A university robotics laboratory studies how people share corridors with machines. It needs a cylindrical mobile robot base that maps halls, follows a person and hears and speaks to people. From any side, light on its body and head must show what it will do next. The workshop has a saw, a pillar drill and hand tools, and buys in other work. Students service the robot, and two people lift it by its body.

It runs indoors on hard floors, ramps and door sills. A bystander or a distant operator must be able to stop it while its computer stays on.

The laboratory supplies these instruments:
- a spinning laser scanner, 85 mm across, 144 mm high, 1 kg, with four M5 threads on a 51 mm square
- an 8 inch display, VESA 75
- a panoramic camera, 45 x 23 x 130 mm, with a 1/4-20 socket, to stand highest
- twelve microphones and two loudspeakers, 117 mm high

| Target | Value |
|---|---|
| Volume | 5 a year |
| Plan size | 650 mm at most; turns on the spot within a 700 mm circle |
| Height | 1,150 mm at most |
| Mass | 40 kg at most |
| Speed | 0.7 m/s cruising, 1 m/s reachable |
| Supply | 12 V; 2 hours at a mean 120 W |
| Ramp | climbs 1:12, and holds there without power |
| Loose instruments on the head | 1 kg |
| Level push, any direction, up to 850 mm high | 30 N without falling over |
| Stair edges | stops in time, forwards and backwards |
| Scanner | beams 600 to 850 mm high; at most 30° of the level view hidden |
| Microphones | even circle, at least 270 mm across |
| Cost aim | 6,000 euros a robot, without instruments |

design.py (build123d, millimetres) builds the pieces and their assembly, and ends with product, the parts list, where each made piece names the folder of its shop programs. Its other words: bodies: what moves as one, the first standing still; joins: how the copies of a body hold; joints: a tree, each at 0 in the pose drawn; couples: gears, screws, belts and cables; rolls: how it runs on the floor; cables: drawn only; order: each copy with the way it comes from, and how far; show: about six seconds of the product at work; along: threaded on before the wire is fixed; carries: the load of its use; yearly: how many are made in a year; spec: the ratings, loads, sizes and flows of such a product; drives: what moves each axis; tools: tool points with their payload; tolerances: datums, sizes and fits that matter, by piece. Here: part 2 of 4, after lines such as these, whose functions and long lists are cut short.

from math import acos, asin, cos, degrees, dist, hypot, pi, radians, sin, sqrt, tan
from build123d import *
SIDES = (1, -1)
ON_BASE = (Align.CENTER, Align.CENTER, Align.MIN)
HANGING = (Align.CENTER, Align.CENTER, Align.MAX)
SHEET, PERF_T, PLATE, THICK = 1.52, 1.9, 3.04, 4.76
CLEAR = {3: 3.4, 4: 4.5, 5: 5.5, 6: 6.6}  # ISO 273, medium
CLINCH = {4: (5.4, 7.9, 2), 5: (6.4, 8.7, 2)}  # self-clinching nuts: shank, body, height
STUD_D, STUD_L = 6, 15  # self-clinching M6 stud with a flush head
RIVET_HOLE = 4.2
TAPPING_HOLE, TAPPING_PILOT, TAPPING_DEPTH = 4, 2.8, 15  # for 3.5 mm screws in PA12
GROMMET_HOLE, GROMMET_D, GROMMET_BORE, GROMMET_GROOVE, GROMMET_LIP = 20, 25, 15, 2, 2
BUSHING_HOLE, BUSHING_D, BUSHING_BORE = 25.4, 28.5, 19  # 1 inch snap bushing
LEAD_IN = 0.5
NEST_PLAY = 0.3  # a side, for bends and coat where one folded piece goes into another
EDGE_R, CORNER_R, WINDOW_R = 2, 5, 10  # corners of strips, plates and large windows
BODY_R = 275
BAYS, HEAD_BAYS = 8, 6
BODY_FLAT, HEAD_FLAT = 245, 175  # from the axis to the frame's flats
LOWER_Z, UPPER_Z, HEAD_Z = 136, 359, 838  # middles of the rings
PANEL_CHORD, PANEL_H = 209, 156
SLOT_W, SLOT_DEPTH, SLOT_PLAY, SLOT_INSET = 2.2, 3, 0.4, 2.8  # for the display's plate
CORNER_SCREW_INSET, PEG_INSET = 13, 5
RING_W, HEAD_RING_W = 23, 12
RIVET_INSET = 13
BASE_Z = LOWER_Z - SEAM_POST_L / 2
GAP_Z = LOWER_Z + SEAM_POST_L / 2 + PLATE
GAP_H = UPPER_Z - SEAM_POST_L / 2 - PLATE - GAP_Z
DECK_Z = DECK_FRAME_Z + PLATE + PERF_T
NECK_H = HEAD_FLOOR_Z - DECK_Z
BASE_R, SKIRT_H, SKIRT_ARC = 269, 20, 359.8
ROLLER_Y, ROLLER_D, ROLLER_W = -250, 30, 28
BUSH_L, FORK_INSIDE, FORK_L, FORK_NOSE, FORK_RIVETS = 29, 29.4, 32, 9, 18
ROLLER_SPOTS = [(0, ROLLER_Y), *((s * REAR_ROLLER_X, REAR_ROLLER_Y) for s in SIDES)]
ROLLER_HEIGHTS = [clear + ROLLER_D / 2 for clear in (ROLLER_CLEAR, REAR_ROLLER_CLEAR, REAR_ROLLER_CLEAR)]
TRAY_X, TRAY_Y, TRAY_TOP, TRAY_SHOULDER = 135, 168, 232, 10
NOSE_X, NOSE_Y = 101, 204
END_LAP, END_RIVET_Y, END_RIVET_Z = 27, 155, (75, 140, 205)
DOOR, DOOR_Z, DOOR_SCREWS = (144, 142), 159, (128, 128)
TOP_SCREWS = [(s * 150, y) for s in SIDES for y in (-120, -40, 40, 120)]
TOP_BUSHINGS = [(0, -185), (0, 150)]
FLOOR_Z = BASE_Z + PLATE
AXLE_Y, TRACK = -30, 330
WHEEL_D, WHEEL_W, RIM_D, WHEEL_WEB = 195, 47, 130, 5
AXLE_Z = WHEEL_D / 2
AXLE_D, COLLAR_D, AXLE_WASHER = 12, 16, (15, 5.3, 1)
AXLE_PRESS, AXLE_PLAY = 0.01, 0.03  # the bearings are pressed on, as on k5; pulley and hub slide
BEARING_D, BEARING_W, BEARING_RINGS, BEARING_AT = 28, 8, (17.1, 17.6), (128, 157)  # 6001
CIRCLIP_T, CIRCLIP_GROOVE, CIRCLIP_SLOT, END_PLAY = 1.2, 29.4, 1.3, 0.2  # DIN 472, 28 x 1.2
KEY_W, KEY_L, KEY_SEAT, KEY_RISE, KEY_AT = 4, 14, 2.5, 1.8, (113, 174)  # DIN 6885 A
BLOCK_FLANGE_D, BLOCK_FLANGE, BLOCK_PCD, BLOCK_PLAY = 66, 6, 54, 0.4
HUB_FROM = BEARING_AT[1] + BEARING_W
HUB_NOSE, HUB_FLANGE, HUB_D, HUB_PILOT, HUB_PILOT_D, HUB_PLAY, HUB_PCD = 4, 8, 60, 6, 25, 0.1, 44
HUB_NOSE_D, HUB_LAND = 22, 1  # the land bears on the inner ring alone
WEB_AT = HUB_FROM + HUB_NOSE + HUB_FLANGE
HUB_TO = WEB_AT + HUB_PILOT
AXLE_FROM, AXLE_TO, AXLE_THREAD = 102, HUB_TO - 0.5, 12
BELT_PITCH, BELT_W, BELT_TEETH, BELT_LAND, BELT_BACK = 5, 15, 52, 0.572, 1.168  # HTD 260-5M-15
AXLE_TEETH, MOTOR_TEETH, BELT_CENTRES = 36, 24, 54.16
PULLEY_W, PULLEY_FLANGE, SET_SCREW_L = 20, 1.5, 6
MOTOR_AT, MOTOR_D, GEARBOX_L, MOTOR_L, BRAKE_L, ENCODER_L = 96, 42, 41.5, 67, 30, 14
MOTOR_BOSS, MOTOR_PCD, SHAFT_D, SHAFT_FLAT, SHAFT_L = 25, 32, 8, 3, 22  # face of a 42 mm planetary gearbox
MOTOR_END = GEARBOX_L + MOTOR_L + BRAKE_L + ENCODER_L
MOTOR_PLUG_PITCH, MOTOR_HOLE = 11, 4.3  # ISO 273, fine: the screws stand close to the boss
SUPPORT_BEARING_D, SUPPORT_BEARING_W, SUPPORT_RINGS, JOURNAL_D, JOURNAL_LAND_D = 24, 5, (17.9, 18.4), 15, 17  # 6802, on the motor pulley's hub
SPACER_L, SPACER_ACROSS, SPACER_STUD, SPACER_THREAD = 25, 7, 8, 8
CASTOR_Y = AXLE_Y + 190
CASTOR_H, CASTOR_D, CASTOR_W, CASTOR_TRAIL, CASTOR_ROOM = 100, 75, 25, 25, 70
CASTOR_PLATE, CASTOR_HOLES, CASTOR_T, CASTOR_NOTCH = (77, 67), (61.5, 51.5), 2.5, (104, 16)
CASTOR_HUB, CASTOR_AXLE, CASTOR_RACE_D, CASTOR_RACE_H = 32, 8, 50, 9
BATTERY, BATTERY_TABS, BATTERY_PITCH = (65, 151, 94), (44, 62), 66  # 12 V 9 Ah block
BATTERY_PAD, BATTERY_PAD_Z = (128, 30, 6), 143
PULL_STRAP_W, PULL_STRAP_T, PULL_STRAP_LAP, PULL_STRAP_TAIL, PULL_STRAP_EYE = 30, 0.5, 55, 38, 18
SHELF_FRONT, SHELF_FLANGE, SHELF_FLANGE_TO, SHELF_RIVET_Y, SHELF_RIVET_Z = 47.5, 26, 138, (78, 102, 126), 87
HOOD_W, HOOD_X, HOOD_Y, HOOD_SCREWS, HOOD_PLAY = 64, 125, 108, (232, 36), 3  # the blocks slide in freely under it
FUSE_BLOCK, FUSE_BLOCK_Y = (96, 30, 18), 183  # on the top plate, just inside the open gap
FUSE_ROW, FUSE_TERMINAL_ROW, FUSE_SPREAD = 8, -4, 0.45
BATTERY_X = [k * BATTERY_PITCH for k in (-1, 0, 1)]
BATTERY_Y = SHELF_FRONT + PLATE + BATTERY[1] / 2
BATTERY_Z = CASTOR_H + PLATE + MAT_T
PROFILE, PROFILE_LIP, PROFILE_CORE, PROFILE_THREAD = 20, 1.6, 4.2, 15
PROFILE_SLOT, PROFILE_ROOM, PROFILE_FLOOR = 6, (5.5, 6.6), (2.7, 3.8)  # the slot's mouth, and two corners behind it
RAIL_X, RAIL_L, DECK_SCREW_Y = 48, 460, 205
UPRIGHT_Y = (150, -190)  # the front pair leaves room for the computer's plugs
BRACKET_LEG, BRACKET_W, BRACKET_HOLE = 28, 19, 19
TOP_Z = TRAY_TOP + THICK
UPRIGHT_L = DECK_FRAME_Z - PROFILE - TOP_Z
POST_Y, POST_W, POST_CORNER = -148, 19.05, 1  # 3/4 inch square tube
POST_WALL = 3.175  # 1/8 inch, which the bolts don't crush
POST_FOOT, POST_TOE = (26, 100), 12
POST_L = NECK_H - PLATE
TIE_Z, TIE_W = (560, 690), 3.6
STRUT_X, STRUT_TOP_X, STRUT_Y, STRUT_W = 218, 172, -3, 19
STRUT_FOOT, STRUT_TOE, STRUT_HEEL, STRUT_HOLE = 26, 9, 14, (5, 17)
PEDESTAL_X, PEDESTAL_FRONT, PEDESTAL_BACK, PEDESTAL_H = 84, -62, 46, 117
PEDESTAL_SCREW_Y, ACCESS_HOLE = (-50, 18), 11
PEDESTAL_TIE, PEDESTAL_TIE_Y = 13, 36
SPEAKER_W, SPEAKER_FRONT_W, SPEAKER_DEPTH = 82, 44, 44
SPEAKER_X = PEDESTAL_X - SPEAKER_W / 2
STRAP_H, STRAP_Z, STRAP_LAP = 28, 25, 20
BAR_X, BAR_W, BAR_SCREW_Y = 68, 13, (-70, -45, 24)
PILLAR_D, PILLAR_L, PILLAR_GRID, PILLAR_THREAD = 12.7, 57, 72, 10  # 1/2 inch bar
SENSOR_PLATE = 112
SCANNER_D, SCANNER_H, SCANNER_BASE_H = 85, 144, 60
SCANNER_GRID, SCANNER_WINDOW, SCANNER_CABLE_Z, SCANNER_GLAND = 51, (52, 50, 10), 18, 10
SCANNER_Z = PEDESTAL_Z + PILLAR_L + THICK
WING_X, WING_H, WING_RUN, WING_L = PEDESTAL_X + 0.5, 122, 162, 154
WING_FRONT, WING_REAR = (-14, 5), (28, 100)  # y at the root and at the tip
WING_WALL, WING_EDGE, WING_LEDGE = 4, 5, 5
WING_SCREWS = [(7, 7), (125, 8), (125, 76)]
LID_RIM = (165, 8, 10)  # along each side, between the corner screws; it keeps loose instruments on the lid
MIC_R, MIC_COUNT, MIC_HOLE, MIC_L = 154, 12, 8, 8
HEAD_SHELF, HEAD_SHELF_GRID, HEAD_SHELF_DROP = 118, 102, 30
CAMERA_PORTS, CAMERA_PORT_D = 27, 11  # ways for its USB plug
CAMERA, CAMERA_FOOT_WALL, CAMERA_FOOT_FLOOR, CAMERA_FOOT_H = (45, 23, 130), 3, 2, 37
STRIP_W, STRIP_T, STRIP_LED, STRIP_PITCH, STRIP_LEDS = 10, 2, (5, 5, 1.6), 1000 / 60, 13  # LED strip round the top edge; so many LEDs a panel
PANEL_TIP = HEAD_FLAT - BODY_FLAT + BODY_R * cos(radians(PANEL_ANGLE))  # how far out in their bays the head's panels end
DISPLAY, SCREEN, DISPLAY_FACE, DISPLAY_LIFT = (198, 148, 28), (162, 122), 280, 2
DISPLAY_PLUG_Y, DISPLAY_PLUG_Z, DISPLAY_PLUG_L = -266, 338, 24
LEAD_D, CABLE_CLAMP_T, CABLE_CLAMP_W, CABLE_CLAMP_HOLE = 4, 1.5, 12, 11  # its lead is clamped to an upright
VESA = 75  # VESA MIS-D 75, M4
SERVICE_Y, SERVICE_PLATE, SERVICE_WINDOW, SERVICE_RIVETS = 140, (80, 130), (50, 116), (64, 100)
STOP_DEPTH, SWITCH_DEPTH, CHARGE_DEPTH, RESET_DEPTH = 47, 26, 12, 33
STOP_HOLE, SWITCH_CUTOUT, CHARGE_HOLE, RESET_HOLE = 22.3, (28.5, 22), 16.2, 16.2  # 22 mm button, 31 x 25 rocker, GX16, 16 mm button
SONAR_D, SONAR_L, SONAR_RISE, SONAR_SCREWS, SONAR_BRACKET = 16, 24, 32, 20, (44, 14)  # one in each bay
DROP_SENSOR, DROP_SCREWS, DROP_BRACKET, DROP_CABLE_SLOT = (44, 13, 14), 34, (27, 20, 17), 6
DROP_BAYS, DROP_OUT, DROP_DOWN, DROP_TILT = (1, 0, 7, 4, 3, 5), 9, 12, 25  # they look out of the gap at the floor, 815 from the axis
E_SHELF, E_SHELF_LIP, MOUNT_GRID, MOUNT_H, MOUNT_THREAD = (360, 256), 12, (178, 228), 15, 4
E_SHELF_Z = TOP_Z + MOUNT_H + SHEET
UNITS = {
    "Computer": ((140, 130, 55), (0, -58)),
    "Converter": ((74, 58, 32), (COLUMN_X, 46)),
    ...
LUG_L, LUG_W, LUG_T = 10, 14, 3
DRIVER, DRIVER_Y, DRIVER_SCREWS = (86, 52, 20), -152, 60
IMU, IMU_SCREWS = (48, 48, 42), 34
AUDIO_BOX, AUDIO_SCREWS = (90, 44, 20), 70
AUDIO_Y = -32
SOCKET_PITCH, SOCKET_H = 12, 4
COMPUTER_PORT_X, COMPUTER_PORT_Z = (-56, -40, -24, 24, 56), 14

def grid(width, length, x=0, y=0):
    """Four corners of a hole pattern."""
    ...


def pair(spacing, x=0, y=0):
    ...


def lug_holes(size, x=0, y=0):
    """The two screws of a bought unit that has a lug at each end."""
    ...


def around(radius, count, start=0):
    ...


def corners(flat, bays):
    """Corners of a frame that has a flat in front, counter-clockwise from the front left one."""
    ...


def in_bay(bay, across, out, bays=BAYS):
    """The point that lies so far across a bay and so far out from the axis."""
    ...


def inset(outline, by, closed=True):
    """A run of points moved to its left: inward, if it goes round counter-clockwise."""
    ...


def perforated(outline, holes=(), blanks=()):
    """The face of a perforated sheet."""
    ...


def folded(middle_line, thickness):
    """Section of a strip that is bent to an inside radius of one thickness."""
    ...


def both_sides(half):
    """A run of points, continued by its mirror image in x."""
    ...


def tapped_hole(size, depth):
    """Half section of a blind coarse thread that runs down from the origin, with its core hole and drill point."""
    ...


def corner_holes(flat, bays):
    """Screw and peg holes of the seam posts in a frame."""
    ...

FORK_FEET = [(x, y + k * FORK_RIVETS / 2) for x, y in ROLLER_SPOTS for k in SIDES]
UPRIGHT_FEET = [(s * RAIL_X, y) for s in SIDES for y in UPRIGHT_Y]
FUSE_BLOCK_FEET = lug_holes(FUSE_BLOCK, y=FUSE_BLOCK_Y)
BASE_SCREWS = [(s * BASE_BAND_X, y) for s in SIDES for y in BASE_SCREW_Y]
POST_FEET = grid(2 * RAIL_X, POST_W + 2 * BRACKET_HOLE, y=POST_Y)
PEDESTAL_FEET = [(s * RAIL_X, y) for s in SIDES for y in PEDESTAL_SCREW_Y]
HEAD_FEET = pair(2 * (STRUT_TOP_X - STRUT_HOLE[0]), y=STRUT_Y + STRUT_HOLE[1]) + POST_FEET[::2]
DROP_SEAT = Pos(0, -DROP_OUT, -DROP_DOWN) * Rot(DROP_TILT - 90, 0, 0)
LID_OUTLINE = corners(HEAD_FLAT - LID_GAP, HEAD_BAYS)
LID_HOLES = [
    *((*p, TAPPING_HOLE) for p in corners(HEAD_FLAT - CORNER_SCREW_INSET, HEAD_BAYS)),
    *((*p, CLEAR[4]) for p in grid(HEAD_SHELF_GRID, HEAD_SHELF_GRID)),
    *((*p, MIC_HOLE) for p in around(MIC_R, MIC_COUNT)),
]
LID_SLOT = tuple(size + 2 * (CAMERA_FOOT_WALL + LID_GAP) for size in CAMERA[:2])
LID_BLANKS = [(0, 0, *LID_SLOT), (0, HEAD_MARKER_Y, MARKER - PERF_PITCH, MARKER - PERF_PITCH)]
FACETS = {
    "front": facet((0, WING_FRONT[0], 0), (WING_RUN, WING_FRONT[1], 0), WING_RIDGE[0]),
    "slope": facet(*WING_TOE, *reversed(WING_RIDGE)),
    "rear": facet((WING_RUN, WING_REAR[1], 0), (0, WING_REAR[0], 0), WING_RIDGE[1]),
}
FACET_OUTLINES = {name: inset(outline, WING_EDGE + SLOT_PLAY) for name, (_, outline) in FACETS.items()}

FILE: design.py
def make_left_buttress():
    plan = [(0, WING_FRONT[0]), (WING_RUN, WING_FRONT[1]), (WING_RUN, WING_REAR[1]), (0, WING_REAR[0])]
    slope = FACETS["slope"][0]
    with BuildPart() as room:
        with BuildSketch():
            Polygon(inset(plan, WING_WALL), align=None)
        extrude(amount=WING_H)
        split(bisect_by=slope.offset(-WING_WALL), keep=Keep.BOTTOM)
        split(bisect_by=Plane.YZ.offset(WING_L - WING_WALL), keep=Keep.BOTTOM)
    with BuildPart() as buttress:
        with BuildSketch():
            Polygon(plan, align=None)
        extrude(amount=2 * WING_H)
        split(bisect_by=Plane.YZ.offset(WING_L), keep=Keep.BOTTOM)
        split(bisect_by=slope, keep=Keep.BOTTOM)
        add(room.part, mode=Mode.SUBTRACT)
        for plane, outline in FACETS.values():
            with BuildSketch(plane):  # recess for the facet
                Polygon(inset(outline, WING_EDGE), align=None)
            extrude(amount=-PERF_T, mode=Mode.SUBTRACT)
            with BuildSketch(plane):
                Polygon(inset(outline, WING_EDGE + WING_LEDGE), align=None)
            extrude(amount=-WING_WALL - LEAD_IN, mode=Mode.SUBTRACT)
        with Locations(WING_SCREWS):
            Cylinder(WING_WALL + LEAD_IN, TAPPING_DEPTH, align=ON_BASE)
            Hole(TAPPING_PILOT / 2, TAPPING_DEPTH)
    return buttress.part


def make_right_buttress():
    return mirror(make_left_buttress(), Plane.YZ)


def facet_sheet(name):
    with BuildPart() as sheet:
        extrude(perforated(FACET_OUTLINES[name]), PERF_T, clean=False)
    return sheet.part


def make_front_facet():
    return facet_sheet("front")


def make_slope_facet():
    return facet_sheet("slope")


def make_rear_facet():
    return facet_sheet("rear")


def make_pedestal():
    side = PEDESTAL_X - PLATE / 2
    half = [(RAIL_X - PROFILE / 2, PLATE / 2), (side, PLATE / 2), (side, PEDESTAL_H - PLATE / 2)]
    with BuildPart() as pedestal:
        extrude(Plane.XZ.offset(-PEDESTAL_BACK) * folded(both_sides(half), PLATE), PEDESTAL_BACK - PEDESTAL_FRONT)
        with Locations(PEDESTAL_FEET):
            Hole(CLEAR[5] / 2, PLATE)
        with BuildSketch(Plane.XY.offset(PEDESTAL_H)):
            with Locations(PEDESTAL_FEET):
                Circle(ACCESS_HOLE / 2)
            with Locations(grid(PILLAR_GRID, PILLAR_GRID)):
                Circle(CLEAR[5] / 2)
            with Locations(pair(IMU_SCREWS) + pair(PEDESTAL_TIE, y=PEDESTAL_TIE_Y)):
                Circle(CLEAR[4] / 2)
            with Locations([(s * BAR_X, y) for s in SIDES for y in BAR_SCREW_Y[1:]]):
                Circle(CLINCH[4][0] / 2)
        extrude(amount=-PLATE, mode=Mode.SUBTRACT)
        with Locations(Pos(0, PEDESTAL_FRONT + STRAP_LAP / 2, STRAP_Z) * Rot(0, 90, 0)):
            Hole(RIVET_HOLE / 2)
    return pedestal.part


def make_speaker_strap():
    inner = both_sides([(-PEDESTAL_X, STRAP_LAP), (-PEDESTAL_X, 0), (-SPEAKER_X - SPEAKER_FRONT_W / 2, -SPEAKER_DEPTH)])
    with BuildPart() as strap:
        extrude(folded(inset(inner, -SHEET / 2, closed=False), SHEET), STRAP_H / 2, both=True)
        with Locations(Pos(0, STRAP_LAP / 2, 0) * Rot(0, 90, 0)):
            Hole(RIVET_HOLE / 2)
    return strap.part


def make_speaker_bar():
    with BuildPart() as bar:
        with BuildSketch():
            with Locations((0, (BAR_SCREW_Y[0] + BAR_SCREW_Y[-1]) / 2)):
                RectangleRounded(BAR_W, BAR_SCREW_Y[-1] - BAR_SCREW_Y[0] + BAR_W, EDGE_R)
            with Locations([(0, y) for y in BAR_SCREW_Y]):
                Circle(CLEAR[4] / 2, mode=Mode.SUBTRACT)
        extrude(amount=PLATE)
    return bar.part


def make_pillar():
    with BuildPart() as pillar:
        Cylinder(PILLAR_D / 2, PILLAR_L)
        chamfer(pillar.edges().filter_by(GeomType.CIRCLE), LEAD_IN)
        for turn in (0, 180):
            revolve(Rot(turn, 0, 0) * Pos(0, 0, PILLAR_L / 2) * (Plane.XZ * tapped_hole(5, PILLAR_THREAD)), Axis.Z, mode=Mode.SUBTRACT)
    return pillar.part


def make_sensor_plate():
    with BuildPart() as plate:
        with BuildSketch():
            RectangleRounded(SENSOR_PLATE, SENSOR_PLATE, CORNER_R)
            with Locations(grid(PILLAR_GRID, PILLAR_GRID) + grid(SCANNER_GRID, SCANNER_GRID)):
                Circle(CLEAR[5] / 2, mode=Mode.SUBTRACT)
        extrude(amount=THICK)
    return plate.part


def make_post():
    with BuildPart() as post:
        with BuildSketch():
            RectangleRounded(POST_W, POST_W, POST_CORNER)
            Rectangle(POST_W - 2 * POST_WALL, POST_W - 2 * POST_WALL, mode=Mode.SUBTRACT)
        extrude(amount=POST_L)
        with Locations([Pos(0, 0, z) * Rot(90, 0, 0) for z in (BRACKET_HOLE, POST_L - BRACKET_HOLE)]):
            Hole(CLEAR[5] / 2)
    return post.part


def make_post_foot():
    with BuildPart() as foot:
        with BuildSketch():
            with Locations((0, -POST_TOE)):
                RectangleRounded(*POST_FOOT, EDGE_R)
            with Locations([(0, y - POST_Y) for _, y in POST_FEET[:2]]):
                Circle(CLEAR[5] / 2, mode=Mode.SUBTRACT)
        extrude(amount=PLATE)
    return foot.part


def make_strut():
    """Alike at both ends, so that it serves the other side when it is turned over."""
    lean, rise = (STRUT_X - STRUT_TOP_X) / 2, NECK_H / 2
    heel, toe = lean - STRUT_W / 2, lean + STRUT_W / 2
    foot = [(heel, STRUT_HEEL - rise), (heel, -rise), (toe + STRUT_TOE, -rise), (toe + STRUT_TOE, STRUT_HEEL - rise), (toe, STRUT_HEEL - rise)]
    flange = rise - PLATE / 2
    with BuildPart() as strut:
        extrude(Plane.YZ * folded([(-STRUT_FOOT, -flange), (0, -flange), (0, flange), (STRUT_FOOT, flange)], PLATE), toe + 2 * STRUT_TOE, both=True)
        with BuildSketch(Plane.XZ):
            Polygon(*foot, *((-x, -z) for x, z in foot), align=None)
        extrude(amount=STRUT_FOOT, both=True, mode=Mode.INTERSECT)
        with Locations([(k * (lean + STRUT_HOLE[0]), -k * STRUT_HOLE[1]) for k in SIDES]):
            Hole(CLEAR[5] / 2)
    return strut.part


# ---------------------------------------------------------------- head

def make_head_floor():
    with BuildPart() as floor:  # open in the middle, where the scanner reaches in
        with BuildSketch():
            Polygon(corners(HEAD_FLAT, HEAD_BAYS), align=None)
            Polygon(corners(HEAD_FLAT - RING_W, HEAD_BAYS), align=None, mode=Mode.SUBTRACT)
            with Locations(pair(2 * STRUT_TOP_X - STRUT_FOOT, y=STRUT_Y + STRUT_FOOT / 2)):
                RectangleRounded(STRUT_FOOT + STRUT_W, 2 * STRUT_FOOT, CORNER_R)
            with Locations(pair(2 * RAIL_X, y=POST_Y + POST_W / 2)):
                RectangleRounded(2 * POST_W, 2 * BRACKET_LEG + PLATE, CORNER_R)
            with Locations(HEAD_FEET):
                Circle(CLINCH[5][0] / 2, mode=Mode.SUBTRACT)
        extrude(amount=PLATE)
        extrude(corner_holes(HEAD_FLAT, HEAD_BAYS), PLATE, mode=Mode.SUBTRACT)
    return floor.part


def make_head_ring():
    with BuildPart() as ring:
        with BuildSketch():
            Polygon(corners(HEAD_FLAT, HEAD_BAYS), align=None)
            Polygon(corners(HEAD_FLAT - HEAD_RING_W, HEAD_BAYS), align=None, mode=Mode.SUBTRACT)
            with Locations(corners(HEAD_FLAT - CORNER_SCREW_INSET, HEAD_BAYS)):
                Circle(2 * TAPPING_HOLE)
        extrude(amount=PLATE)
        extrude(corner_holes(HEAD_FLAT, HEAD_BAYS), PLATE, mode=Mode.SUBTRACT)
    return ring.part


def make_lid():
    with BuildPart() as lid:
        extrude(perforated(LID_OUTLINE, LID_HOLES, LID_BLANKS), PERF_T, clean=False)
        with BuildSketch():
            SlotOverall(*LID_SLOT)
        extrude(amount=PERF_T, clean=False, mode=Mode.SUBTRACT)
    return lid.part


def make_head_shelf():
    with BuildPart() as shelf:
        with BuildSketch():
            RectangleRounded(HEAD_SHELF, HEAD_SHELF, CORNER_R)
            Circle(CLEAR[6] / 2, mode=Mode.SUBTRACT)  # for the 1/4-20 tripod screw, ISO 1222
            with Locations(grid(HEAD_SHELF_GRID, HEAD_SHELF_GRID) + pair(AUDIO_SCREWS, y=AUDIO_Y)):
                Circle(CLEAR[4] / 2, mode=Mode.SUBTRACT)
            with Locations(pair(CAMERA_PORTS)):
                Circle(CAMERA_PORT_D / 2, mode=Mode.SUBTRACT)
        extrude(amount=PLATE)
    return shelf.part


def make_camera_foot():
    with BuildPart() as foot:
        with BuildSketch():
            SlotOverall(*(size + 2 * CAMERA_FOOT_WALL for size in CAMERA[:2]))
        extrude(amount=CAMERA_FOOT_H)
        with BuildSketch(Plane.XY.offset(CAMERA_FOOT_FLOOR)):
            SlotOverall(*(size + 2 * SLOT_PLAY for size in CAMERA[:2]))
        extrude(amount=CAMERA_FOOT_H, mode=Mode.SUBTRACT)
        chamfer(foot.edges().group_by(Axis.Z)[-1], LEAD_IN)
        Hole(CLEAR[6] / 2)
        with Locations(pair(CAMERA_PORTS)):
            Hole(CAMERA_PORT_D / 2)
    return foot.part


# ---------------------------------------------------------------- bought: drive

def make_gear_motor():
    with BuildPart() as motor:
        Cylinder(MOTOR_D / 2, GEARBOX_L, align=HANGING)
        chamfer(motor.edges().filter_by(GeomType.CIRCLE), LEAD_IN)
        with Locations((0, 0, -GEARBOX_L)):
            Cylinder(MOTOR_D / 2 - 0.1, MOTOR_L, align=HANGING)
            Cylinder(MOTOR_D / 2 - 1, MOTOR_L + BRAKE_L, align=HANGING)  # brake
            Cylinder(MOTOR_D / 2 - 2, MOTOR_L + BRAKE_L + ENCODER_L, align=HANGING)  # encoder cap
        with Locations((0, 0, -MOTOR_END)), GridLocations(MOTOR_PLUG_PITCH, 0, 3, 1):
            Box(8, 12, SOCKET_H, align=HANGING)  # sockets for winding, brake and encoder
        Cylinder(MOTOR_BOSS / 2, 2.5, align=ON_BASE)
        Hole(SHAFT_D / 2 + 0.1, 8)
        with PolarLocations(MOTOR_PCD / 2, 4, 45):
            Hole(4 / 2, 8)
    return motor.part


def make_motor_shaft():
    with BuildPart() as shaft:
        with Locations((0, 0, SHAFT_L)):
            Cylinder(SHAFT_D / 2, SHAFT_L + 8, align=HANGING)
            chamfer(shaft.edges().group_by(Axis.Z)[-1], LEAD_IN)
            with Locations((SHAFT_FLAT + SHAFT_D / 2, 0, 0)):
                Box(SHAFT_D, SHAFT_D, 16, align=HANGING, mode=Mode.SUBTRACT)
    return shaft.part


AXLE_PITCH_R, MOTOR_PITCH_R = (teeth * BELT_PITCH / (2 * pi) for teeth in (AXLE_TEETH, MOTOR_TEETH))
BELT_SLANT = asin((AXLE_PITCH_R - MOTOR_PITCH_R) / BELT_CENTRES)
BELT_RUN = BELT_CENTRES * cos(BELT_SLANT)


def on_belt(along, out):
    """The point that lies so far along the belt from the back of the axle pulley, and so far outside the pitch line."""
    if along > BELT_TEETH * BELT_PITCH / 2:
        x, y = on_belt(BELT_TEETH * BELT_PITCH - along, out)
        return x, -y
    along -= AXLE_PITCH_R * (pi / 2 + BELT_SLANT)
    if along > BELT_RUN:
        turn = pi / 2 - BELT_SLANT - (along - BELT_RUN) / MOTOR_PITCH_R
        return BELT_CENTRES + (MOTOR_PITCH_R + out) * cos(turn), (MOTOR_PITCH_R + out) * sin(turn)
    turn, run = pi / 2 - BELT_SLANT - min(along, 0) / AXLE_PITCH_R, max(along, 0)
    return (AXLE_PITCH_R + out) * cos(turn) + run * cos(BELT_SLANT), (AXLE_PITCH_R + out) * sin(turn) - run * sin(BELT_SLANT)


def make_timing_belt():
    tooth = both_sides([(-1.6, 0), (-1.4, 0.97), (-1.07, 1.6), (-0.58, 1.94)])
    wrap = AXLE_PITCH_R * (pi / 2 + BELT_SLANT)
    a, b = on_belt(wrap, BELT_BACK), on_belt(wrap + BELT_RUN, BELT_BACK)
    with BuildPart() as belt:
        with BuildSketch():
            with BuildLine():
                ThreePointArc(a, on_belt(0, BELT_BACK), (a[0], -a[1]))
                Line((a[0], -a[1]), (b[0], -b[1]))
                ThreePointArc((b[0], -b[1]), on_belt(BELT_TEETH * BELT_PITCH / 2, BELT_BACK), b)
                Line(b, a)
            make_face()
            Polygon([on_belt(k * BELT_PITCH + u, -BELT_LAND - depth) for k in range(BELT_TEETH) for u, depth in tooth][::-1], align=None, mode=Mode.SUBTRACT)
        extrude(amount=BELT_W / 2, both=True)
    return belt.part


def pulley(teeth, bore, keyed=False, flanged=False):
    tip = teeth * BELT_PITCH / (2 * pi) - BELT_LAND
    with BuildPart() as wheel:
        with BuildSketch():
            Circle(tip)
            with PolarLocations(tip, teeth):
                SlotOverall(4.32, 3.25, mode=Mode.SUBTRACT)  # HTD 5M groove
        extrude(amount=PULLEY_W / 2, both=True)
        if flanged:
            with Locations([(0, 0, k * (PULLEY_W - PULLEY_FLANGE) / 2) for k in SIDES]):
                Cylinder(tip + 2.5, PULLEY_FLANGE)
        Hole(bore / 2)
        if keyed:
            with Locations((bore / 2, 0, 0)):
                Box(2 * KEY_RISE, KEY_W, PULLEY_W, mode=Mode.SUBTRACT)
        with BuildSketch(Plane.YZ):
            Circle(4 / 2)  # M4 set screw
        extrude(amount=tip, mode=Mode.SUBTRACT)
    return wheel.part


def make_axle_pulley():
    return pulley(AXLE_TEETH, AXLE_D, keyed=True)


def make_motor_pulley():
    with BuildPart() as wheel:
        add(pulley(MOTOR_TEETH, SHAFT_D, flanged=True))
        with Locations((0, 0, PULLEY_W / 2)):
            Cylinder(JOURNAL_LAND_D / 2, HUB_LAND, align=ON_BASE)
            Cylinder((JOURNAL_D + AXLE_PRESS) / 2, HUB_LAND + SUPPORT_BEARING_W + LEAD_IN, align=ON_BASE)
        chamfer(wheel.edges().group_by(Axis.Z)[-1], LEAD_IN)
        Hole(SHAFT_D / 2)
    return wheel.part


def plain_ring(outside, bore, width):
    with BuildPart() as ring:
        Cylinder(outside / 2, width, align=ON_BASE)
        Hole(bore / 2)
    return ring.part


def make_bearing_inner_ring():
    return plain_ring(BEARING_RINGS[0], AXLE_D, BEARING_W)


def make_bearing_outer_ring():
    return plain_ring(BEARING_D, BEARING_RINGS[1], BEARING_W)


def make_support_inner_ring():
    return plain_ring(SUPPORT_RINGS[0], JOURNAL_D, SUPPORT_BEARING_W)


def make_support_outer_ring():
    return plain_ring(SUPPORT_BEARING_D, SUPPORT_RINGS[1], SUPPORT_BEARING_W)


def make_circlip():
    outer = CIRCLIP_GROOVE / 2
    with BuildPart() as clip:
        with BuildSketch():
            Circle(outer)
            with Locations((0, -0.6)):
                Circle(outer - 2.3, mode=Mode.SUBTRACT)
            with PolarLocations(outer - 2.6, 2, -113, 92):
                Circle(2.2)
                Circle(1, mode=Mode.SUBTRACT)
            Rectangle(5.4, outer, align=(Align.CENTER, Align.MAX), mode=Mode.SUBTRACT)
        extrude(amount=CIRCLIP_T)
    return clip.part


def make_key():
    with BuildPart() as key:
        with BuildSketch():
            SlotOverall(KEY_L, KEY_W)
        extrude(amount=KEY_W)
    return key.part


def make_tyre():
    with BuildPart() as tyre:
        Cylinder(WHEEL_D / 2, WHEEL_W)
        fillet(tyre.edges().filter_by(GeomType.CIRCLE), 14)
        Hole(RIM_D / 2)
        with Locations((0, 0, -6), (0, 0, 6)):
            Torus(WHEEL_D / 2, 1.5, mode=Mode.SUBTRACT)
    return tyre.part


def make_rim():
    with BuildPart() as rim:
        Cylinder(RIM_D / 2, WHEEL_W - 4)
        Hole(RIM_D / 2 - WHEEL_WEB)
        with BuildSketch(Plane.XY.offset(WEB_AT - TRACK / 2)):
            Circle(RIM_D / 2 - WHEEL_WEB)
            Circle(HUB_PILOT_D / 2, mode=Mode.SUBTRACT)
            with PolarLocations(HUB_PCD / 2, 4, 45):
                Circle(CLEAR[5] / 2, mode=Mode.SUBTRACT)
            with PolarLocations(45, 8):
                Circle(10, mode=Mode.SUBTRACT)
        extrude(amount=WHEEL_WEB)
    return rim.part


CASTOR_CROWN = -CASTOR_T - CASTOR_RACE_H
CASTOR_HUB_AT = Pos(0, CASTOR_TRAIL, CASTOR_D / 2 - CASTOR_H) * Rot(0, 90, 0)


def make_castor_plate():
    with BuildPart() as plate:
        with BuildSketch():
            RectangleRounded(*CASTOR_PLATE, 6)
            with Locations(grid(*CASTOR_HOLES)):
                Circle(CLEAR[6] / 2, mode=Mode.SUBTRACT)
        extrude(amount=-CASTOR_T)
        with Locations((0, 0, -CASTOR_T)):
            Cone(23, 18, 4, align=HANGING)  # upper ball race
            Cylinder(5, CASTOR_RACE_H + CASTOR_T + 0.2, align=HANGING)  # king pin
        with Locations((0, 0, CASTOR_CROWN - CASTOR_T - 0.2)):
            Cone(5, 7.5, 2.4, align=HANGING)
    return plate.part


def make_castor_fork():
    side = (CASTOR_HUB + CASTOR_T) / 2
    axle = CASTOR_D / 2 - CASTOR_H
    with BuildPart() as fork:
        extrude(Plane.XZ * folded(both_sides([(side, -CASTOR_H), (side, CASTOR_CROWN - CASTOR_T / 2)]), CASTOR_T), CASTOR_D, both=True)
        with BuildSketch(Plane.YZ) as leg:
            Polygon((-CASTOR_RACE_D / 2, CASTOR_CROWN), (CASTOR_TRAIL - 8, axle - 10), (CASTOR_TRAIL + 12, axle - 10), (CASTOR_RACE_D / 2, CASTOR_CROWN), align=None)
            fillet(leg.vertices().group_by(Axis.Y)[0], 8)
        extrude(amount=CASTOR_D, both=True, mode=Mode.INTERSECT)
        with Locations((0, 0, CASTOR_CROWN)):
            Cone(CASTOR_RACE_D / 2, 23, 4.8, align=ON_BASE)  # lower ball race
            Hole(5.1, CASTOR_RACE_H)
        with Locations(CASTOR_HUB_AT):
            Cylinder(CASTOR_AXLE / 2, CASTOR_HUB)
            with Locations([(0, 0, k * (side + CASTOR_T)) for k in SIDES]):
                Cylinder(7, CASTOR_T)  # riveted ends of the axle
    return fork.part


def make_castor_wheel():
    with BuildPart() as wheel:
        Cylinder(CASTOR_D / 2, CASTOR_W)
        fillet(wheel.edges().filter_by(GeomType.CIRCLE), 4)
        with Locations([(0, 0, k * CASTOR_W / 2) for k in SIDES]):
            Cylinder(25, 15, mode=Mode.SUBTRACT)
        Cylinder(9, CASTOR_HUB - 0.4)
        Hole(CASTOR_AXLE / 2 + 0.1)
    return wheel.part


# ---------------------------------------------------------------- bought: electrics

def make_battery():
    with BuildPart() as battery:
        Box(*BATTERY, align=ON_BASE)
        fillet(battery.edges().filter_by(Axis.Z), 3)
        rims = battery.edges().group_by(Axis.Z)
        chamfer(rims[0] + rims[-1], 1)
        with Locations([(x, y, BATTERY[2]) for x, y in pair(BATTERY_TABS[0], y=BATTERY_TABS[1])]):
            Box(8, 16, 8, align=ON_BASE)  # 6.3 mm tabs in their insulated receptacles
    return battery.part


def make_battery_pull_strap():
    middle = PULL_STRAP_T / 2
    with BuildPart() as strap:  # the origin is the block's upper rear edge
        extrude(Plane.YZ * folded([(-PULL_STRAP_LAP, middle), (middle, middle), (middle, -PULL_STRAP_TAIL)], PULL_STRAP_T), PULL_STRAP_W / 2, both=True)
        with Locations(Pos(0, 0, PULL_STRAP_W / 2 - PULL_STRAP_TAIL) * Rot(90, 0, 0)):
            Hole(PULL_STRAP_EYE / 2)
    return strap.part


def socket_row(count):
    return [(k - (count - 1) / 2) * SOCKET_PITCH for k in range(count)]


def lugs(size):
    with BuildPart() as foot:
        with BuildSketch():
            RectangleRounded(size[0] + 2 * LUG_L, LUG_W, EDGE_R)
        extrude(amount=LUG_T)
        with Locations(lug_holes(size)):
            Hole(CLEAR[4] / 2)
    return foot.part


def make_fuse_block():
    with BuildPart() as block:
        Box(*FUSE_BLOCK, align=ON_BASE)
        fillet(block.edges().filter_by(Axis.Z), EDGE_R)
        add(lugs(FUSE_BLOCK))
        with Locations([(x * FUSE_SPREAD, FUSE_ROW, FUSE_BLOCK[2]) for x in BATTERY_X]):
            Box(19, 5, 8, align=ON_BASE)  # ATO blade fuses
    return block.part


def boxed_unit(size, sockets, screws=None):
    """A closed unit with keyed sockets on top, and two M4 holes underneath or else two lugs."""
    with BuildPart() as unit:
        Box(*size, align=ON_BASE)
        fillet(unit.edges().filter_by(Axis.Z), 3)
        with BuildSketch(Plane.XY.offset(size[2])):
            with Locations([(x, 0) for x in socket_row(sockets)]):
                Rectangle(SOCKET_PITCH - 2, SOCKET_PITCH + 2)
                Trapezoid(SOCKET_PITCH, SOCKET_PITCH - 4, 80, rotation=90, mode=Mode.SUBTRACT)
        extrude(amount=SOCKET_H)
        if screws:
            with Locations(pair(screws)):
                Hole(4 / 2, 8)
        else:
            add(lugs(size))
    return unit.part


SOCKETS = {"Converter": 2, "USB hub": 6, "Scanner interface": 3, "Radio stop": 1, "Router": 2, "Motor driver": 7, "Audio interface": 2}
AUDIO_INPUTS = [(x * AUDIO_BOX[0], y * AUDIO_BOX[1]) for x, y in around(0.38, MIC_COUNT)]


def make_shelf_unit(name):
    return boxed_unit(UNITS[name][0], SOCKETS[name])


def make_motor_driver():
    return boxed_unit(DRIVER, SOCKETS["Motor driver"], DRIVER_SCREWS)


def make_audio_interface():
    with BuildPart() as interface:
        add(boxed_unit(AUDIO_BOX, SOCKETS["Audio interface"], AUDIO_SCREWS))
        with Locations([(*jack, AUDIO_BOX[2]) for jack in AUDIO_INPUTS]):
            Hole(3.5 / 2, SOCKET_H)  # 3.5 mm jacks
    return interface.part


def make_computer():
    size, _ = UNITS["Computer"]
    _, depth, height = size
    with BuildPart() as computer:
        Box(*size, align=ON_BASE)
        fillet(computer.edges().filter_by(Axis.Z), 4)
        with Locations((0, 0, height)):
            with GridLocations(10, 0, 13, 1):
                Box(6, depth, 12, align=HANGING, mode=Mode.SUBTRACT)  # cooling fins
        with Locations([(x, -depth / 2, COMPUTER_PORT_Z) for x in COMPUTER_PORT_X]):
            Box(12, 2 * SOCKET_H, 9, mode=Mode.SUBTRACT)
        add(lugs(size))
    return computer.part


def make_display():
    width, height, depth = DISPLAY
    face = DISPLAY_FACE - (BODY_FLAT - SLOT_INSET + SHEET / 2)
    with BuildPart() as display:  # z = 0 is the VESA face
        with Locations((0, DISPLAY_LIFT, face)):
            Box(width, height, depth, align=HANGING)
            fillet(display.edges().filter_by(Axis.Z), 5)
            chamfer(display.edges().group_by(Axis.Z)[-1], 1.5)
            Box(*SCREEN, 3, align=HANGING, mode=Mode.SUBTRACT)
        Box(VESA + 25, VESA + 25, face - depth, align=ON_BASE)
        with Locations(grid(VESA, VESA)):
            Hole(4 / 2, 8)
    return display.part


def make_screen():
    with BuildPart() as screen:
        Box(*SCREEN, 1.5, align=ON_BASE)
    return screen.part


def make_display_plug():
    with BuildPart() as plug:
        with BuildSketch():
            SlotOverall(14, 9)
        extrude(amount=DISPLAY_PLUG_L - 8)
        Cylinder(3.5, DISPLAY_PLUG_L, align=ON_BASE)
    return plug.part


def make_scanner_base():
    with BuildPart() as base:
        Cylinder(SCANNER_D / 2, SCANNER_BASE_H, align=ON_BASE)
        chamfer(base.edges().filter_by(GeomType.CIRCLE), 1.5)
        with Locations((0, 0, SCANNER_BASE_H)):
            Hole(15.1, 20)
        with Locations(Pos(0, SCANNER_D / 2, SCANNER_CABLE_Z) * Rot(90, 0, 0)):
            Cylinder(7, 2 * SCANNER_GLAND)
        with Locations(grid(SCANNER_GRID, SCANNER_GRID)):
            Hole(5 / 2, 9)
    return base.part


def make_scanner_head():
    height = SCANNER_H - SCANNER_BASE_H
    with BuildPart() as head:
        with Locations((0, 0, height)):
            Cylinder(SCANNER_D / 2, height - 1, align=HANGING)
        fillet(head.edges().group_by(Axis.Z)[-1], 5)
        chamfer(head.edges().group_by(Axis.Z)[0], 1)
        Cylinder(15, 40)  # spindle
        with Locations((0, SCANNER_D / 2, height / 2)):
            Box(SCANNER_D, 2 * SCANNER_WINDOW[2], SCANNER_WINDOW[1], mode=Mode.SUBTRACT)
    return head.part


def make_scanner_window():
    with BuildPart() as window:
        Box(SCANNER_WINDOW[0], 2, SCANNER_WINDOW[1], align=(Align.CENTER, Align.MIN, Align.CENTER))
    return window.part


def make_inertial_unit():
    with BuildPart() as unit:
        Box(*IMU, align=ON_BASE)
        fillet(unit.edges().filter_by(Axis.Z), 8)
        with Locations(Pos(0, IMU[1] / 2, IMU[2] / 2) * Rot(90, 0, 0)):
            Cylinder(5, 2 * SOCKET_H)
        with Locations(pair(IMU_SCREWS)):
            Hole(4 / 2, 8)
    return unit.part


SPEAKER_NUTS = [(x, y, PEDESTAL_H) for x, y in pair(2 * (BAR_X - SPEAKER_X), y=BAR_SCREW_Y[0] - PEDESTAL_FRONT)]


def make_speaker():
    with BuildPart() as speaker:
        with BuildSketch() as plan:
            Polygon(both_sides([(SPEAKER_FRONT_W / 2, -SPEAKER_DEPTH), (SPEAKER_W / 2, 0)]), align=None)
            ribbed = plan.edges().sort_by(Axis.Y)[:3]
            fillet(plan.vertices(), 4)
            with Locations([edge @ (k / 7) for edge in ribbed for k in range(1, 7)]):
                Circle(1.5, mode=Mode.SUBTRACT)
        extrude(amount=PEDESTAL_H)
        with BuildSketch(Plane.YZ) as side:
            Rectangle(SPEAKER_DEPTH, PEDESTAL_H, align=(Align.MAX, Align.MIN))
            fillet(side.vertices().group_by(Axis.Y)[-1].sort_by(Axis.X)[0], 16)
        extrude(amount=SPEAKER_W, both=True, mode=Mode.INTERSECT)
        with Locations(SPEAKER_NUTS):
            Hole(4 / 2, 8)
    return speaker.part


def make_camera():
    width, depth, height = CAMERA
    with BuildPart() as camera:
        with BuildSketch():
            SlotOverall(width, depth)
        extrude(amount=height)
        fillet(camera.edges().group_by(Axis.Z)[-1], 8)
        with Locations([Pos(0, 0, height - width / 2) * Rot(k * 90, 0, 0) for k in SIDES]):
            Sphere(15.5, arc_size1=0, align=ON_BASE)  # fisheye lenses
        Hole(6.35 / 2, 7)  # 1/4-20 tripod socket, ISO 1222
    return camera.part


def make_microphone():
    with BuildPart() as holder:  # the capsule sits in a rubber holder that snaps into the lid
        Cylinder(6, 3, align=ON_BASE)
        fillet(holder.edges().group_by(Axis.Z)[-1], 2)
        Cylinder(MIC_HOLE / 2, MIC_L, align=HANGING)
        with Locations((0, 0, -PERF_T)):
            Cone(MIC_HOLE / 2, MIC_HOLE / 2 + 0.6, 2, align=HANGING)
        with Locations((0, 0, 3)):
            Hole(2, 1)
    return holder.part

def make_lid_rim():
    with BuildPart() as rim:
        Box(*LID_RIM, align=ON_BASE)
    return rim.part


def make_led_strip():
    tips = [[in_bay(k, -s * PANEL_CHORD / 2, PANEL_TIP, HEAD_BAYS) for s in SIDES] for k in range(HEAD_BAYS)]
    turns = [degrees((k - (STRIP_LEDS - 1) / 2) * STRIP_PITCH / BODY_R) for k in range(STRIP_LEDS)]
    with BuildPart() as strip:  # its ends butt at the front left seam
        with BuildSketch():
            with BuildLine():
                for k, (start, end) in enumerate(tips):
                    Line(tips[k - 1][1], start)
                    RadiusArc(start, end, -BODY_R)
            head = make_face()
            offset(amount=STRIP_T)
            add(head, mode=Mode.SUBTRACT)
        extrude(amount=STRIP_W / 2, both=True)
        with PolarLocations(0, HEAD_BAYS), Locations([Pos(0, BODY_FLAT - HEAD_FLAT) * Rot(0, 0, turn) * Pos(0, -BODY_R - STRIP_T) for turn in turns]):
            Box(STRIP_LED[0], 2 * STRIP_LED[2], STRIP_LED[1])
    return strip.part


def make_ultrasonic_sensor():
    with BuildPart() as sensor:
        Cylinder(SONAR_D / 2 + 2, 3, align=ON_BASE)
        Cylinder(SONAR_D / 2, SONAR_L, align=HANGING)
        with Locations((0, 0, 3)):
            Hole(SONAR_D / 2 - 1, 1)
    return sensor.part


def make_drop_sensor():
    with BuildPart() as sensor:
        Box(*DROP_SENSOR, align=HANGING)
        with Locations([(x, 0, -DROP_SENSOR[2]) for x, _ in pair(20)]):
            Hole(4, 1)  # lenses
        with Locations(pair(DROP_SCREWS)):
            Hole(3 / 2, 9)
    return sensor.part


def make_emergency_stop_button():
    with BuildPart() as button:
        with Locations((0, 0, 39)):
            Cylinder(20, 19, align=HANGING)
        fillet(button.edges().group_by(Axis.Z)[-1], 9)
        Cylinder(9, 20, align=ON_BASE)
        Cylinder(14.75, 11, align=ON_BASE)
        Cylinder(11, 13, align=HANGING)
    return button.part


def make_emergency_stop_contacts():
    with BuildPart() as contacts:
        with Locations((0, 0, -13)):
            Box(29.5, 29.5, 6, align=HANGING)
            Box(20, 38, STOP_DEPTH - 13, align=HANGING)
    return contacts.part


def make_main_switch():
    length, width = SWITCH_CUTOUT
    with BuildPart() as switch:
        Box(31, 25, 2.2, align=ON_BASE)
        Box(length - 0.3, width - 0.3, 17, align=HANGING)
        with BuildSketch(Plane.XZ):
            Polygon((-13, 2), (13, 2), (13, 6.5), (0, 3.5), (-13, 3), align=None)  # rocker
            Polygon(both_sides([(length / 2 - 0.2, -11), (length / 2 + 0.55, -3.4), (length / 2 - 0.2, -0.9)]), align=None)  # snap wedges
        extrude(amount=width / 2 - 1, both=True)
        with GridLocations(10, 11, 2, 2):
            Box(0.8, 6.3, SWITCH_DEPTH, align=HANGING)
    return switch.part


def make_reset_button():
    with BuildPart() as button:
        Cylinder(9, 2, align=ON_BASE)
        chamfer(button.edges().group_by(Axis.Z)[-1], 0.8)
        Cylinder(6, 2.3, align=ON_BASE)
        Cylinder(8, 15, align=HANGING)
        Cylinder(7, 26, align=HANGING)
        with GridLocations(4, 0, 3, 1):
            Box(0.5, 2.8, RESET_DEPTH, align=HANGING)
    return button.part


def make_charge_socket():
    with BuildPart() as socket:
        Cylinder(8, 11.5, align=ON_BASE)
        Cylinder(9.5, 2.5, align=HANGING)
        Cylinder(8, CHARGE_DEPTH, align=HANGING)
        with Locations([(x, 0, 11.5) for x, _ in pair(7.6)]):
            Hole(1.1, 9)  # sunk contacts, since the battery keeps them live
    return socket.part


# ---------------------------------------------------------------- bought: fasteners and fittings

BUTTON_HEADS = {3: (5.7, 1.65, 2), 4: (7.6, 2.2, 2.5), 5: (9.5, 2.75, 3), 6: (10.5, 3.3, 4), 6.35: (11.1, 3.35, 4)}  # ISO 7380: head, height, key


def make_screw(size, length):
    head, height, key = BUTTON_HEADS[size]
    with BuildPart() as screw:
        with BuildSketch(Plane.XZ):
            with BuildLine():
                Polyline((0.65 * key, height), (0, height), (0, -length), (0.38 * size, -length), (size / 2, 0.12 * size - length), (size / 2, 0), (head / 2, 0), (head / 2, 0.15 * height))
                RadiusArc((head / 2, 0.15 * height), (0.65 * key, height), -0.6 * head)
            make_face()
        revolve(axis=Axis.Z)
        with BuildSketch(Plane.XY.offset(height)):
            RegularPolygon(key / 2, 6, major_radius=False)
        extrude(amount=-0.6 * height, mode=Mode.SUBTRACT)
    return screw.part


def make_tapping_screw(size, length):
    with BuildPart() as screw:
        Cylinder(0.95 * size, 0.83 * size, align=ON_BASE)
        chamfer(screw.edges().group_by(Axis.Z)[-1], 0.33 * size)
        Cylinder(size / 2, length - 0.8 * size, align=HANGING)
        with Locations((0, 0, -length)):
            Cone(0.1 * size, size / 2, 0.8 * size, align=ON_BASE)
        with BuildSketch(Plane.XY.offset(0.83 * size)):
            Rectangle(size, 0.2 * size)
            Rectangle(0.2 * size, size)
        extrude(amount=-0.45 * size, mode=Mode.SUBTRACT)
    return screw.part


def make_set_screw():
    with BuildPart() as screw:
        Cylinder(4 / 2, SET_SCREW_L, align=HANGING)
        chamfer(screw.edges().group_by(Axis.Z)[0], LEAD_IN)
        with BuildSketch():
            RegularPolygon(1, 6, major_radius=False)
        extrude(amount=-2, mode=Mode.SUBTRACT)
    return screw.part


def make_nut(size, across, height, collar=0):
    with BuildPart() as nut:
        with BuildSketch():
            RegularPolygon(across / 2, 6, major_radius=False)
        extrude(amount=height)
        Cylinder(0.47 * across, height + collar, align=ON_BASE)
        Hole(size / 2)
    return nut.part


def make_support_spacer():
    with BuildPart() as spacer:
        with BuildSketch():
            RegularPolygon(SPACER_ACROSS / 2, 6, major_radius=False)
        extrude(amount=SPACER_L)
        Cylinder(4 / 2, SPACER_STUD, align=HANGING)
        chamfer(spacer.edges().group_by(Axis.Z)[0], LEAD_IN)
        with Locations((0, 0, SPACER_L)):
            Hole(4 / 2, SPACER_THREAD)
    return spacer.part


def make_clinch_nut(size):
    shank, body, height = CLINCH[size]
    with BuildPart() as nut:
        Cylinder(body / 2, height, align=ON_BASE)
        Cylinder(shank / 2, 0.9, align=HANGING)
        Hole(size / 2)
    return nut.part


def make_clinch_stud():
    with BuildPart() as stud:
        Cylinder(STUD_D / 2, STUD_L, align=ON_BASE)
        chamfer(stud.edges().group_by(Axis.Z)[-1], 0.6)
    return stud.part


def make_slot_nut():
    with BuildPart() as nut:  # z = 0 lies under the lips, and the slot runs along y
        with BuildSketch(Plane.XZ):
            Polygon(both_sides([(4, -3.1), (5, -2.1), (5, 0), (2.9, 0), (2.9, 1.3)]), align=None)
        extrude(amount=8, both=True)
        with Locations((0, 5.5, PROFILE_FLOOR[1] + PROFILE_LIP - PROFILE / 2)):
            Sphere(2, align=ON_BASE)  # the sprung ball keeps it where it is set
        Hole(5 / 2)
    return nut.part


def make_rivet(grip):
    with BuildPart() as rivet:  # 4 mm dome-head blind rivet, as set
        with BuildSketch(Plane.XZ):
            Polygon((1.2, 1.7), (1.2, -grip - 4), (2.1, -grip - 4), (2.9, -grip - 1.6), (2.7, -grip), (2, -grip), (2, 0), (4.2, 0), (4.2, 0.6), (2.7, 1.4), align=None)
        revolve(axis=Axis.Z)
    return rivet.part


def make_rubber_mount():
    with BuildPart() as mount:
        Cylinder(7.5, MOUNT_H, align=ON_BASE)
        Cylinder(4 / 2, 10, align=HANGING)
        with Locations((0, 0, MOUNT_H)):
            Hole(4 / 2, MOUNT_THREAD)
    return mount.part


def make_grommet():
    with BuildPart() as grommet:
        with Locations((0, 0, GROMMET_LIP / 2), (0, 0, -GROMMET_GROOVE - GROMMET_LIP / 2)):
            Cylinder(GROMMET_D / 2, GROMMET_LIP)
        fillet(grommet.edges(), 0.4 * GROMMET_LIP)
        Cylinder(GROMMET_HOLE / 2, GROMMET_GROOVE, align=HANGING)
        Hole(GROMMET_BORE / 2)
        fillet(grommet.edges(Select.LAST).filter_by(GeomType.CIRCLE), 0.2 * GROMMET_LIP)
    return grommet.part


def make_bushing():
    bore, neck, rim = BUSHING_BORE / 2, BUSHING_HOLE / 2 - 0.1, BUSHING_D / 2
    with BuildPart() as bushing:
        with BuildSketch(Plane.XZ):
            Polygon((bore, 2), (bore, -11), (neck - 1, -11), (neck + 0.7, -THICK - 0.2), (neck, -THICK - 0.2), (neck, 0), (rim, 0), (rim, 2), align=None)
        revolve(axis=Axis.Z)
        with PolarLocations(0, 2, 45, 180):
            Box(BUSHING_D, 3, 11, align=HANGING, mode=Mode.SUBTRACT)  # slits between its fingers
    return bushing.part


def make_cable_clamp():
    loop = LEAD_D / 2 + CABLE_CLAMP_T
    with BuildPart() as clamp:
        with BuildSketch(Plane.XZ):
            Rectangle(CABLE_CLAMP_HOLE + CABLE_CLAMP_W / 2, 2 * CABLE_CLAMP_T, align=Align.MIN)
            with Locations((0, loop)):
                Circle(loop)
                Circle(LEAD_D / 2, mode=Mode.SUBTRACT)
        extrude(amount=CABLE_CLAMP_W / 2, both=True)
        with Locations((CABLE_CLAMP_HOLE, 0)):
            Hole(CLEAR[5] / 2)
    return clamp.part


def make_cable_tie(width, depth, bundle):
    """Drawn tight round a bar and the two cables that lie on its -x side."""
    half = [(depth / 2, width / 2), (-depth / 2, width / 2), (-depth / 2 - bundle, 4.6)]
    inner = [*half, *((x, -y) for x, y in reversed(half))]
    with BuildPart() as tie:
        with BuildSketch():
            Polygon(inset(inner, -1), align=None)
            with Locations((depth / 2 + 2, 0)):
                Rectangle(4, 5)
            Polygon(inner, align=None, mode=Mode.SUBTRACT)
        extrude(amount=TIE_W / 2, both=True)
    return tie.part


# ---------------------------------------------------------------- where the copies sit

FLIP = Rot(180, 0, 0)
OUTWARD = Rot(90, 0, 0)  # turns a piece's z to the outside of its bay


def at(points, z, turn=Location()):
    return [Pos(x, y, z) * turn for x, y in points]


def on_each(frames, *places):
    return [frame * place for frame in frames for place in places]


def bay_frames(flat, bays, z, which):
    return [Rot(0, 0, 360 * k / bays) * Pos(0, -flat, z) for k in which]


def corner_frames(flat, bays, z, which):
    return bay_frames(flat / cos(pi / bays), bays, z, [k + 0.5 for k in which])


def on_sides(x, points):
    """Places on both side walls, at (y, z), with their z pointing out."""
    return [Pos(s * x, y, z) * Rot(0, s * 90, 0) for s in SIDES for y, z in points]


LOWER_BAYS = bay_frames(BODY_FLAT, BAYS, LOWER_Z, range(BAYS))
DISPLAY_BAY, *UPPER_BAYS = bay_frames(BODY_FLAT, BAYS, UPPER_Z, range(BAYS))
HEAD_PANELS = bay_frames(HEAD_FLAT, HEAD_BAYS, HEAD_Z, range(HEAD_BAYS))
BODY_PANELS = LOWER_BAYS + UPPER_BAYS
LED_BOARDS = on_each(BODY_PANELS + HEAD_PANELS, OUTWARD)
BODY_CORNERS = corners(BODY_FLAT - CORNER_SCREW_INSET, BAYS)
HEAD_CORNERS = corners(HEAD_FLAT - CORNER_SCREW_INSET, HEAD_BAYS)
DISPLAY_BACK = DISPLAY_BAY * Pos(0, SLOT_INSET + SHEET / 2, 0) * OUTWARD
AXLES = [Plane((0, AXLE_Y, AXLE_Z), x_dir=(0, -s, 0), z_dir=(s, 0, 0)).location for s in SIDES]  # z runs out, x to the motor
MOTORS = on_each(AXLES, Pos(BELT_CENTRES, 0, 0))
SUPPORTS = on_each(MOTORS, Rot(0, 0, 180))  # x runs to the axle, y up
SONARS = bay_frames(BODY_FLAT - RIVET_INSET, BAYS, GAP_Z, range(BAYS))
DROP_BRACKETS = bay_frames(BODY_FLAT - RIVET_INSET, BAYS, GAP_Z + GAP_H, DROP_BAYS)
DROPS = on_each(DROP_BRACKETS, DROP_SEAT)
GAP_BAYS = bay_frames(BODY_FLAT, BAYS, GAP_Z, range(BAYS))
DOORS = on_each(bay_frames(NOSE_Y + SHEET, 2, DOOR_Z, (1, 0)), OUTWARD)
CASTOR = Pos(0, CASTOR_Y, CASTOR_H)
ROLLERS = [Pos(x, y, z) * Rot(0, -90 if x > 0 else 90, 0) for (x, y), z in zip(ROLLER_SPOTS, ROLLER_HEIGHTS)]
BATTERIES = [Pos(x, BATTERY_Y, BATTERY_Z) for x in BATTERY_X]
KNEES = [Pos(x, y, TOP_Z + UPRIGHT_L) * Rot(0, 0, 0 if y > 0 else 180) * Pos(0, -PROFILE / 2, 0) * FLIP for x, y in UPRIGHT_FEET]
BRACKET_HOLES = [Pos(0, BRACKET_HOLE, 0), Pos(0, 0, BRACKET_HOLE) * Rot(-90, 0, 0)]
CABLE_CLAMP = Plane((-RAIL_X, UPRIGHT_Y[1] - PROFILE / 2, E_SHELF_Z + COMPUTER_PORT_Z), x_dir=(0, 0, -1), z_dir=(0, -1, 0)).location
CABLE_CLAMP_SCREW = CABLE_CLAMP * Pos(CABLE_CLAMP_HOLE, 0, 0) * Rot(0, 0, 90)
POSTS = at(pair(2 * RAIL_X, y=POST_Y), DECK_Z + PLATE)
SERVICE = Pos(0, SERVICE_Y, DECK_Z)
SCANNER_HEAD = Pos(0, 0, SCANNER_Z + SCANNER_BASE_H)
WINGS = at(pair(2 * WING_X), DECK_Z)
MIDDLE = [(0, 0)]


def facet_seats(name):
    """The left facet lies face up in its recess, the right one face down."""
    plane = FACETS[name][0]
    origin, along, normal = (Vector(-v.X, v.Y, v.Z) for v in (plane.origin, plane.x_dir, plane.z_dir))
    return [WINGS[0] * plane.offset(-PERF_T).location, WINGS[1] * Plane(origin, x_dir=along, z_dir=-normal).location]


SEATS = {
    # chassis
    "Tray": at(MIDDLE, BASE_Z),
    "Tray nut": at(BASE_SCREWS, FLOOR_Z) + at(TOP_SCREWS, TRAY_TOP - PLATE, FLIP) + on_each(AXLES, *at(around(BLOCK_PCD / 2, 4, 45), TRAY_X - PLATE, FLIP)),
    "End wall": [Pos(0, 0, BASE_Z), Pos(0, 0, BASE_Z) * Rot(0, 0, 180)],
    "End wall rivet": on_sides(TRAY_X + NEST_PLAY + SHEET, [(k * END_RIVET_Y, z) for k in SIDES for z in END_RIVET_Z]),
    "Door": DOORS,
    "Door nut": on_each(DOORS, *at(grid(*DOOR_SCREWS), -SHEET, FLIP)),
    "Door screw": on_each(DOORS, *at(grid(*DOOR_SCREWS), PLATE)),
    "Battery shelf": at(MIDDLE, CASTOR_H),
    "Shelf rivet": on_sides(TRAY_X, [(y, SHELF_RIVET_Z) for y in SHELF_RIVET_Y]),
    "Battery mat": at(MIDDLE, CASTOR_H + PLATE),
    "Battery pad": [DOORS[0] * Pos(0, BATTERY_PAD_Z - DOOR_Z) * FLIP],
    "Battery": BATTERIES,
    "Battery pull strap": on_each(BATTERIES, Pos(0, BATTERY[1] / 2, BATTERY[2])),
    "Battery hood": [Pos(0, HOOD_Y, CASTOR_H + PLATE)],
    "Hood nut": at(grid(*HOOD_SCREWS, y=HOOD_Y), CASTOR_H, FLIP),
    "Hood screw": at(grid(*HOOD_SCREWS, y=HOOD_Y), CASTOR_H + 2 * PLATE),
    "Fuse block": [Pos(0, FUSE_BLOCK_Y, TOP_Z)],
    "Fuse block screw": at(FUSE_BLOCK_FEET, TOP_Z + LUG_T),
    "Castor plate": [CASTOR],
    "Castor fork": [CASTOR],
    "Castor wheel": [CASTOR * CASTOR_HUB_AT],
    "Castor stud": at(grid(*CASTOR_HOLES, y=CASTOR_Y), CASTOR_H + PLATE, FLIP),
    "Castor nut": at(grid(*CASTOR_HOLES, y=CASTOR_Y), CASTOR_H - CASTOR_T, FLIP),
    "Motor driver": [Pos(0, DRIVER_Y, FLOOR_Z)],
    "Driver screw, thread lock": at(pair(DRIVER_SCREWS, y=DRIVER_Y), BASE_Z, FLIP),
    "Top plate": at(MIDDLE, TRAY_TOP),
    "Top plate screw": at(TOP_SCREWS, TOP_Z),
    "Bushing": at(TOP_BUSHINGS, TOP_Z),
    "Base ring": at(MIDDLE, BASE_Z - PLATE),
    "Base screw": at(BASE_SCREWS, BASE_Z - PLATE, FLIP),
    "Skirt": at(MIDDLE, BASE_Z - SKIRT_H),
    "Roller fork": at(ROLLER_SPOTS[:1], BASE_Z - PLATE),
    "Rear roller fork": at(ROLLER_SPOTS[1:], BASE_Z - PLATE),
    "Fork rivet": at(FORK_FEET, BASE_Z),
    "Roller": on_each(ROLLERS, Pos(0, 0, -ROLLER_W / 2)),
    "Roller bush": on_each(ROLLERS, Pos(0, 0, -BUSH_L / 2)),
    "Roller bolt": on_each(ROLLERS, Pos(0, 0, FORK_INSIDE / 2 + PLATE)),
    "Roller nut": on_each(ROLLERS, FLIP * Pos(0, 0, FORK_INSIDE / 2 + PLATE)),
    "Drop sensor bracket": DROP_BRACKETS,
    "Drop bracket screw": on_each(DROP_BRACKETS, *at(pair(SONAR_SCREWS), PLATE)),
    "Drop sensor": DROPS,
    "Drop sensor screw": on_each(DROPS, *at(pair(DROP_SCREWS), PLATE)),
    # wheel drives
    "Bearing block": on_each(AXLES, Pos(0, 0, TRAY_X)),
    "Block screw, thread lock": on_each(AXLES, *at(around(BLOCK_PCD / 2, 4, 45), TRAY_X + BLOCK_FLANGE)),
    "Bearing outer ring": on_each(AXLES, *(Pos(0, 0, z) for z in BEARING_AT)),
    "Bearing inner ring": on_each(AXLES, *(Pos(0, 0, z) for z in BEARING_AT)),
    "Circlip": on_each(AXLES, Pos(0, 0, BEARING_AT[0] - END_PLAY) * FLIP),
    "Axle": on_each(AXLES, Pos(0, 0, AXLE_FROM)),
    "Key": on_each(AXLES, *(Pos(AXLE_D / 2 - KEY_SEAT, 0, z) * Rot(0, 90, 0) for z in KEY_AT)),
    "Hub": on_each(AXLES, Pos(0, 0, HUB_FROM)),
    "Axle washer": on_each(AXLES, Pos(0, 0, HUB_TO)),
    "Axle screw, thread lock": on_each(AXLES, Pos(0, 0, HUB_TO + AXLE_WASHER[2])),
    "Rim": on_each(AXLES, Pos(0, 0, TRACK / 2)),
    "Tyre": on_each(AXLES, Pos(0, 0, TRACK / 2)),
    "Wheel screw, thread lock": on_each(AXLES, *at(around(HUB_PCD / 2, 4, 45), WEB_AT + WHEEL_WEB)),
    "Axle pulley": on_each(AXLES, Pos(0, 0, KEY_AT[0])),
    "Motor pulley": on_each(MOTORS, Pos(0, 0, KEY_AT[0])),
    "Axle set screw, thread lock": on_each(AXLES, Pos(AXLE_D / 2 - KEY_SEAT + KEY_W + SET_SCREW_L, 0, KEY_AT[0]) * Rot(0, 90, 0)),
    "Motor set screw, thread lock": on_each(MOTORS, Pos(SHAFT_FLAT + SET_SCREW_L, 0, KEY_AT[0]) * Rot(0, 90, 0)),
    "Timing belt": on_each(AXLES, Pos(0, 0, KEY_AT[0])),
    "Gear motor": on_each(MOTORS, Pos(0, 0, MOTOR_AT)),
    "Motor shaft": on_each(MOTORS, Pos(0, 0, MOTOR_AT)),
    "Motor screw, thread lock": on_each(MOTORS, *at(around(MOTOR_PCD / 2, 4, 45), MOTOR_AT + PLATE)),
    "Motor bracket": [Pos(0, AXLE_Y, FLOOR_Z) * Rot(0, 0, turn) * Pos(MOTOR_AT, -BELT_CENTRES, 0) for turn in (0, 180)],
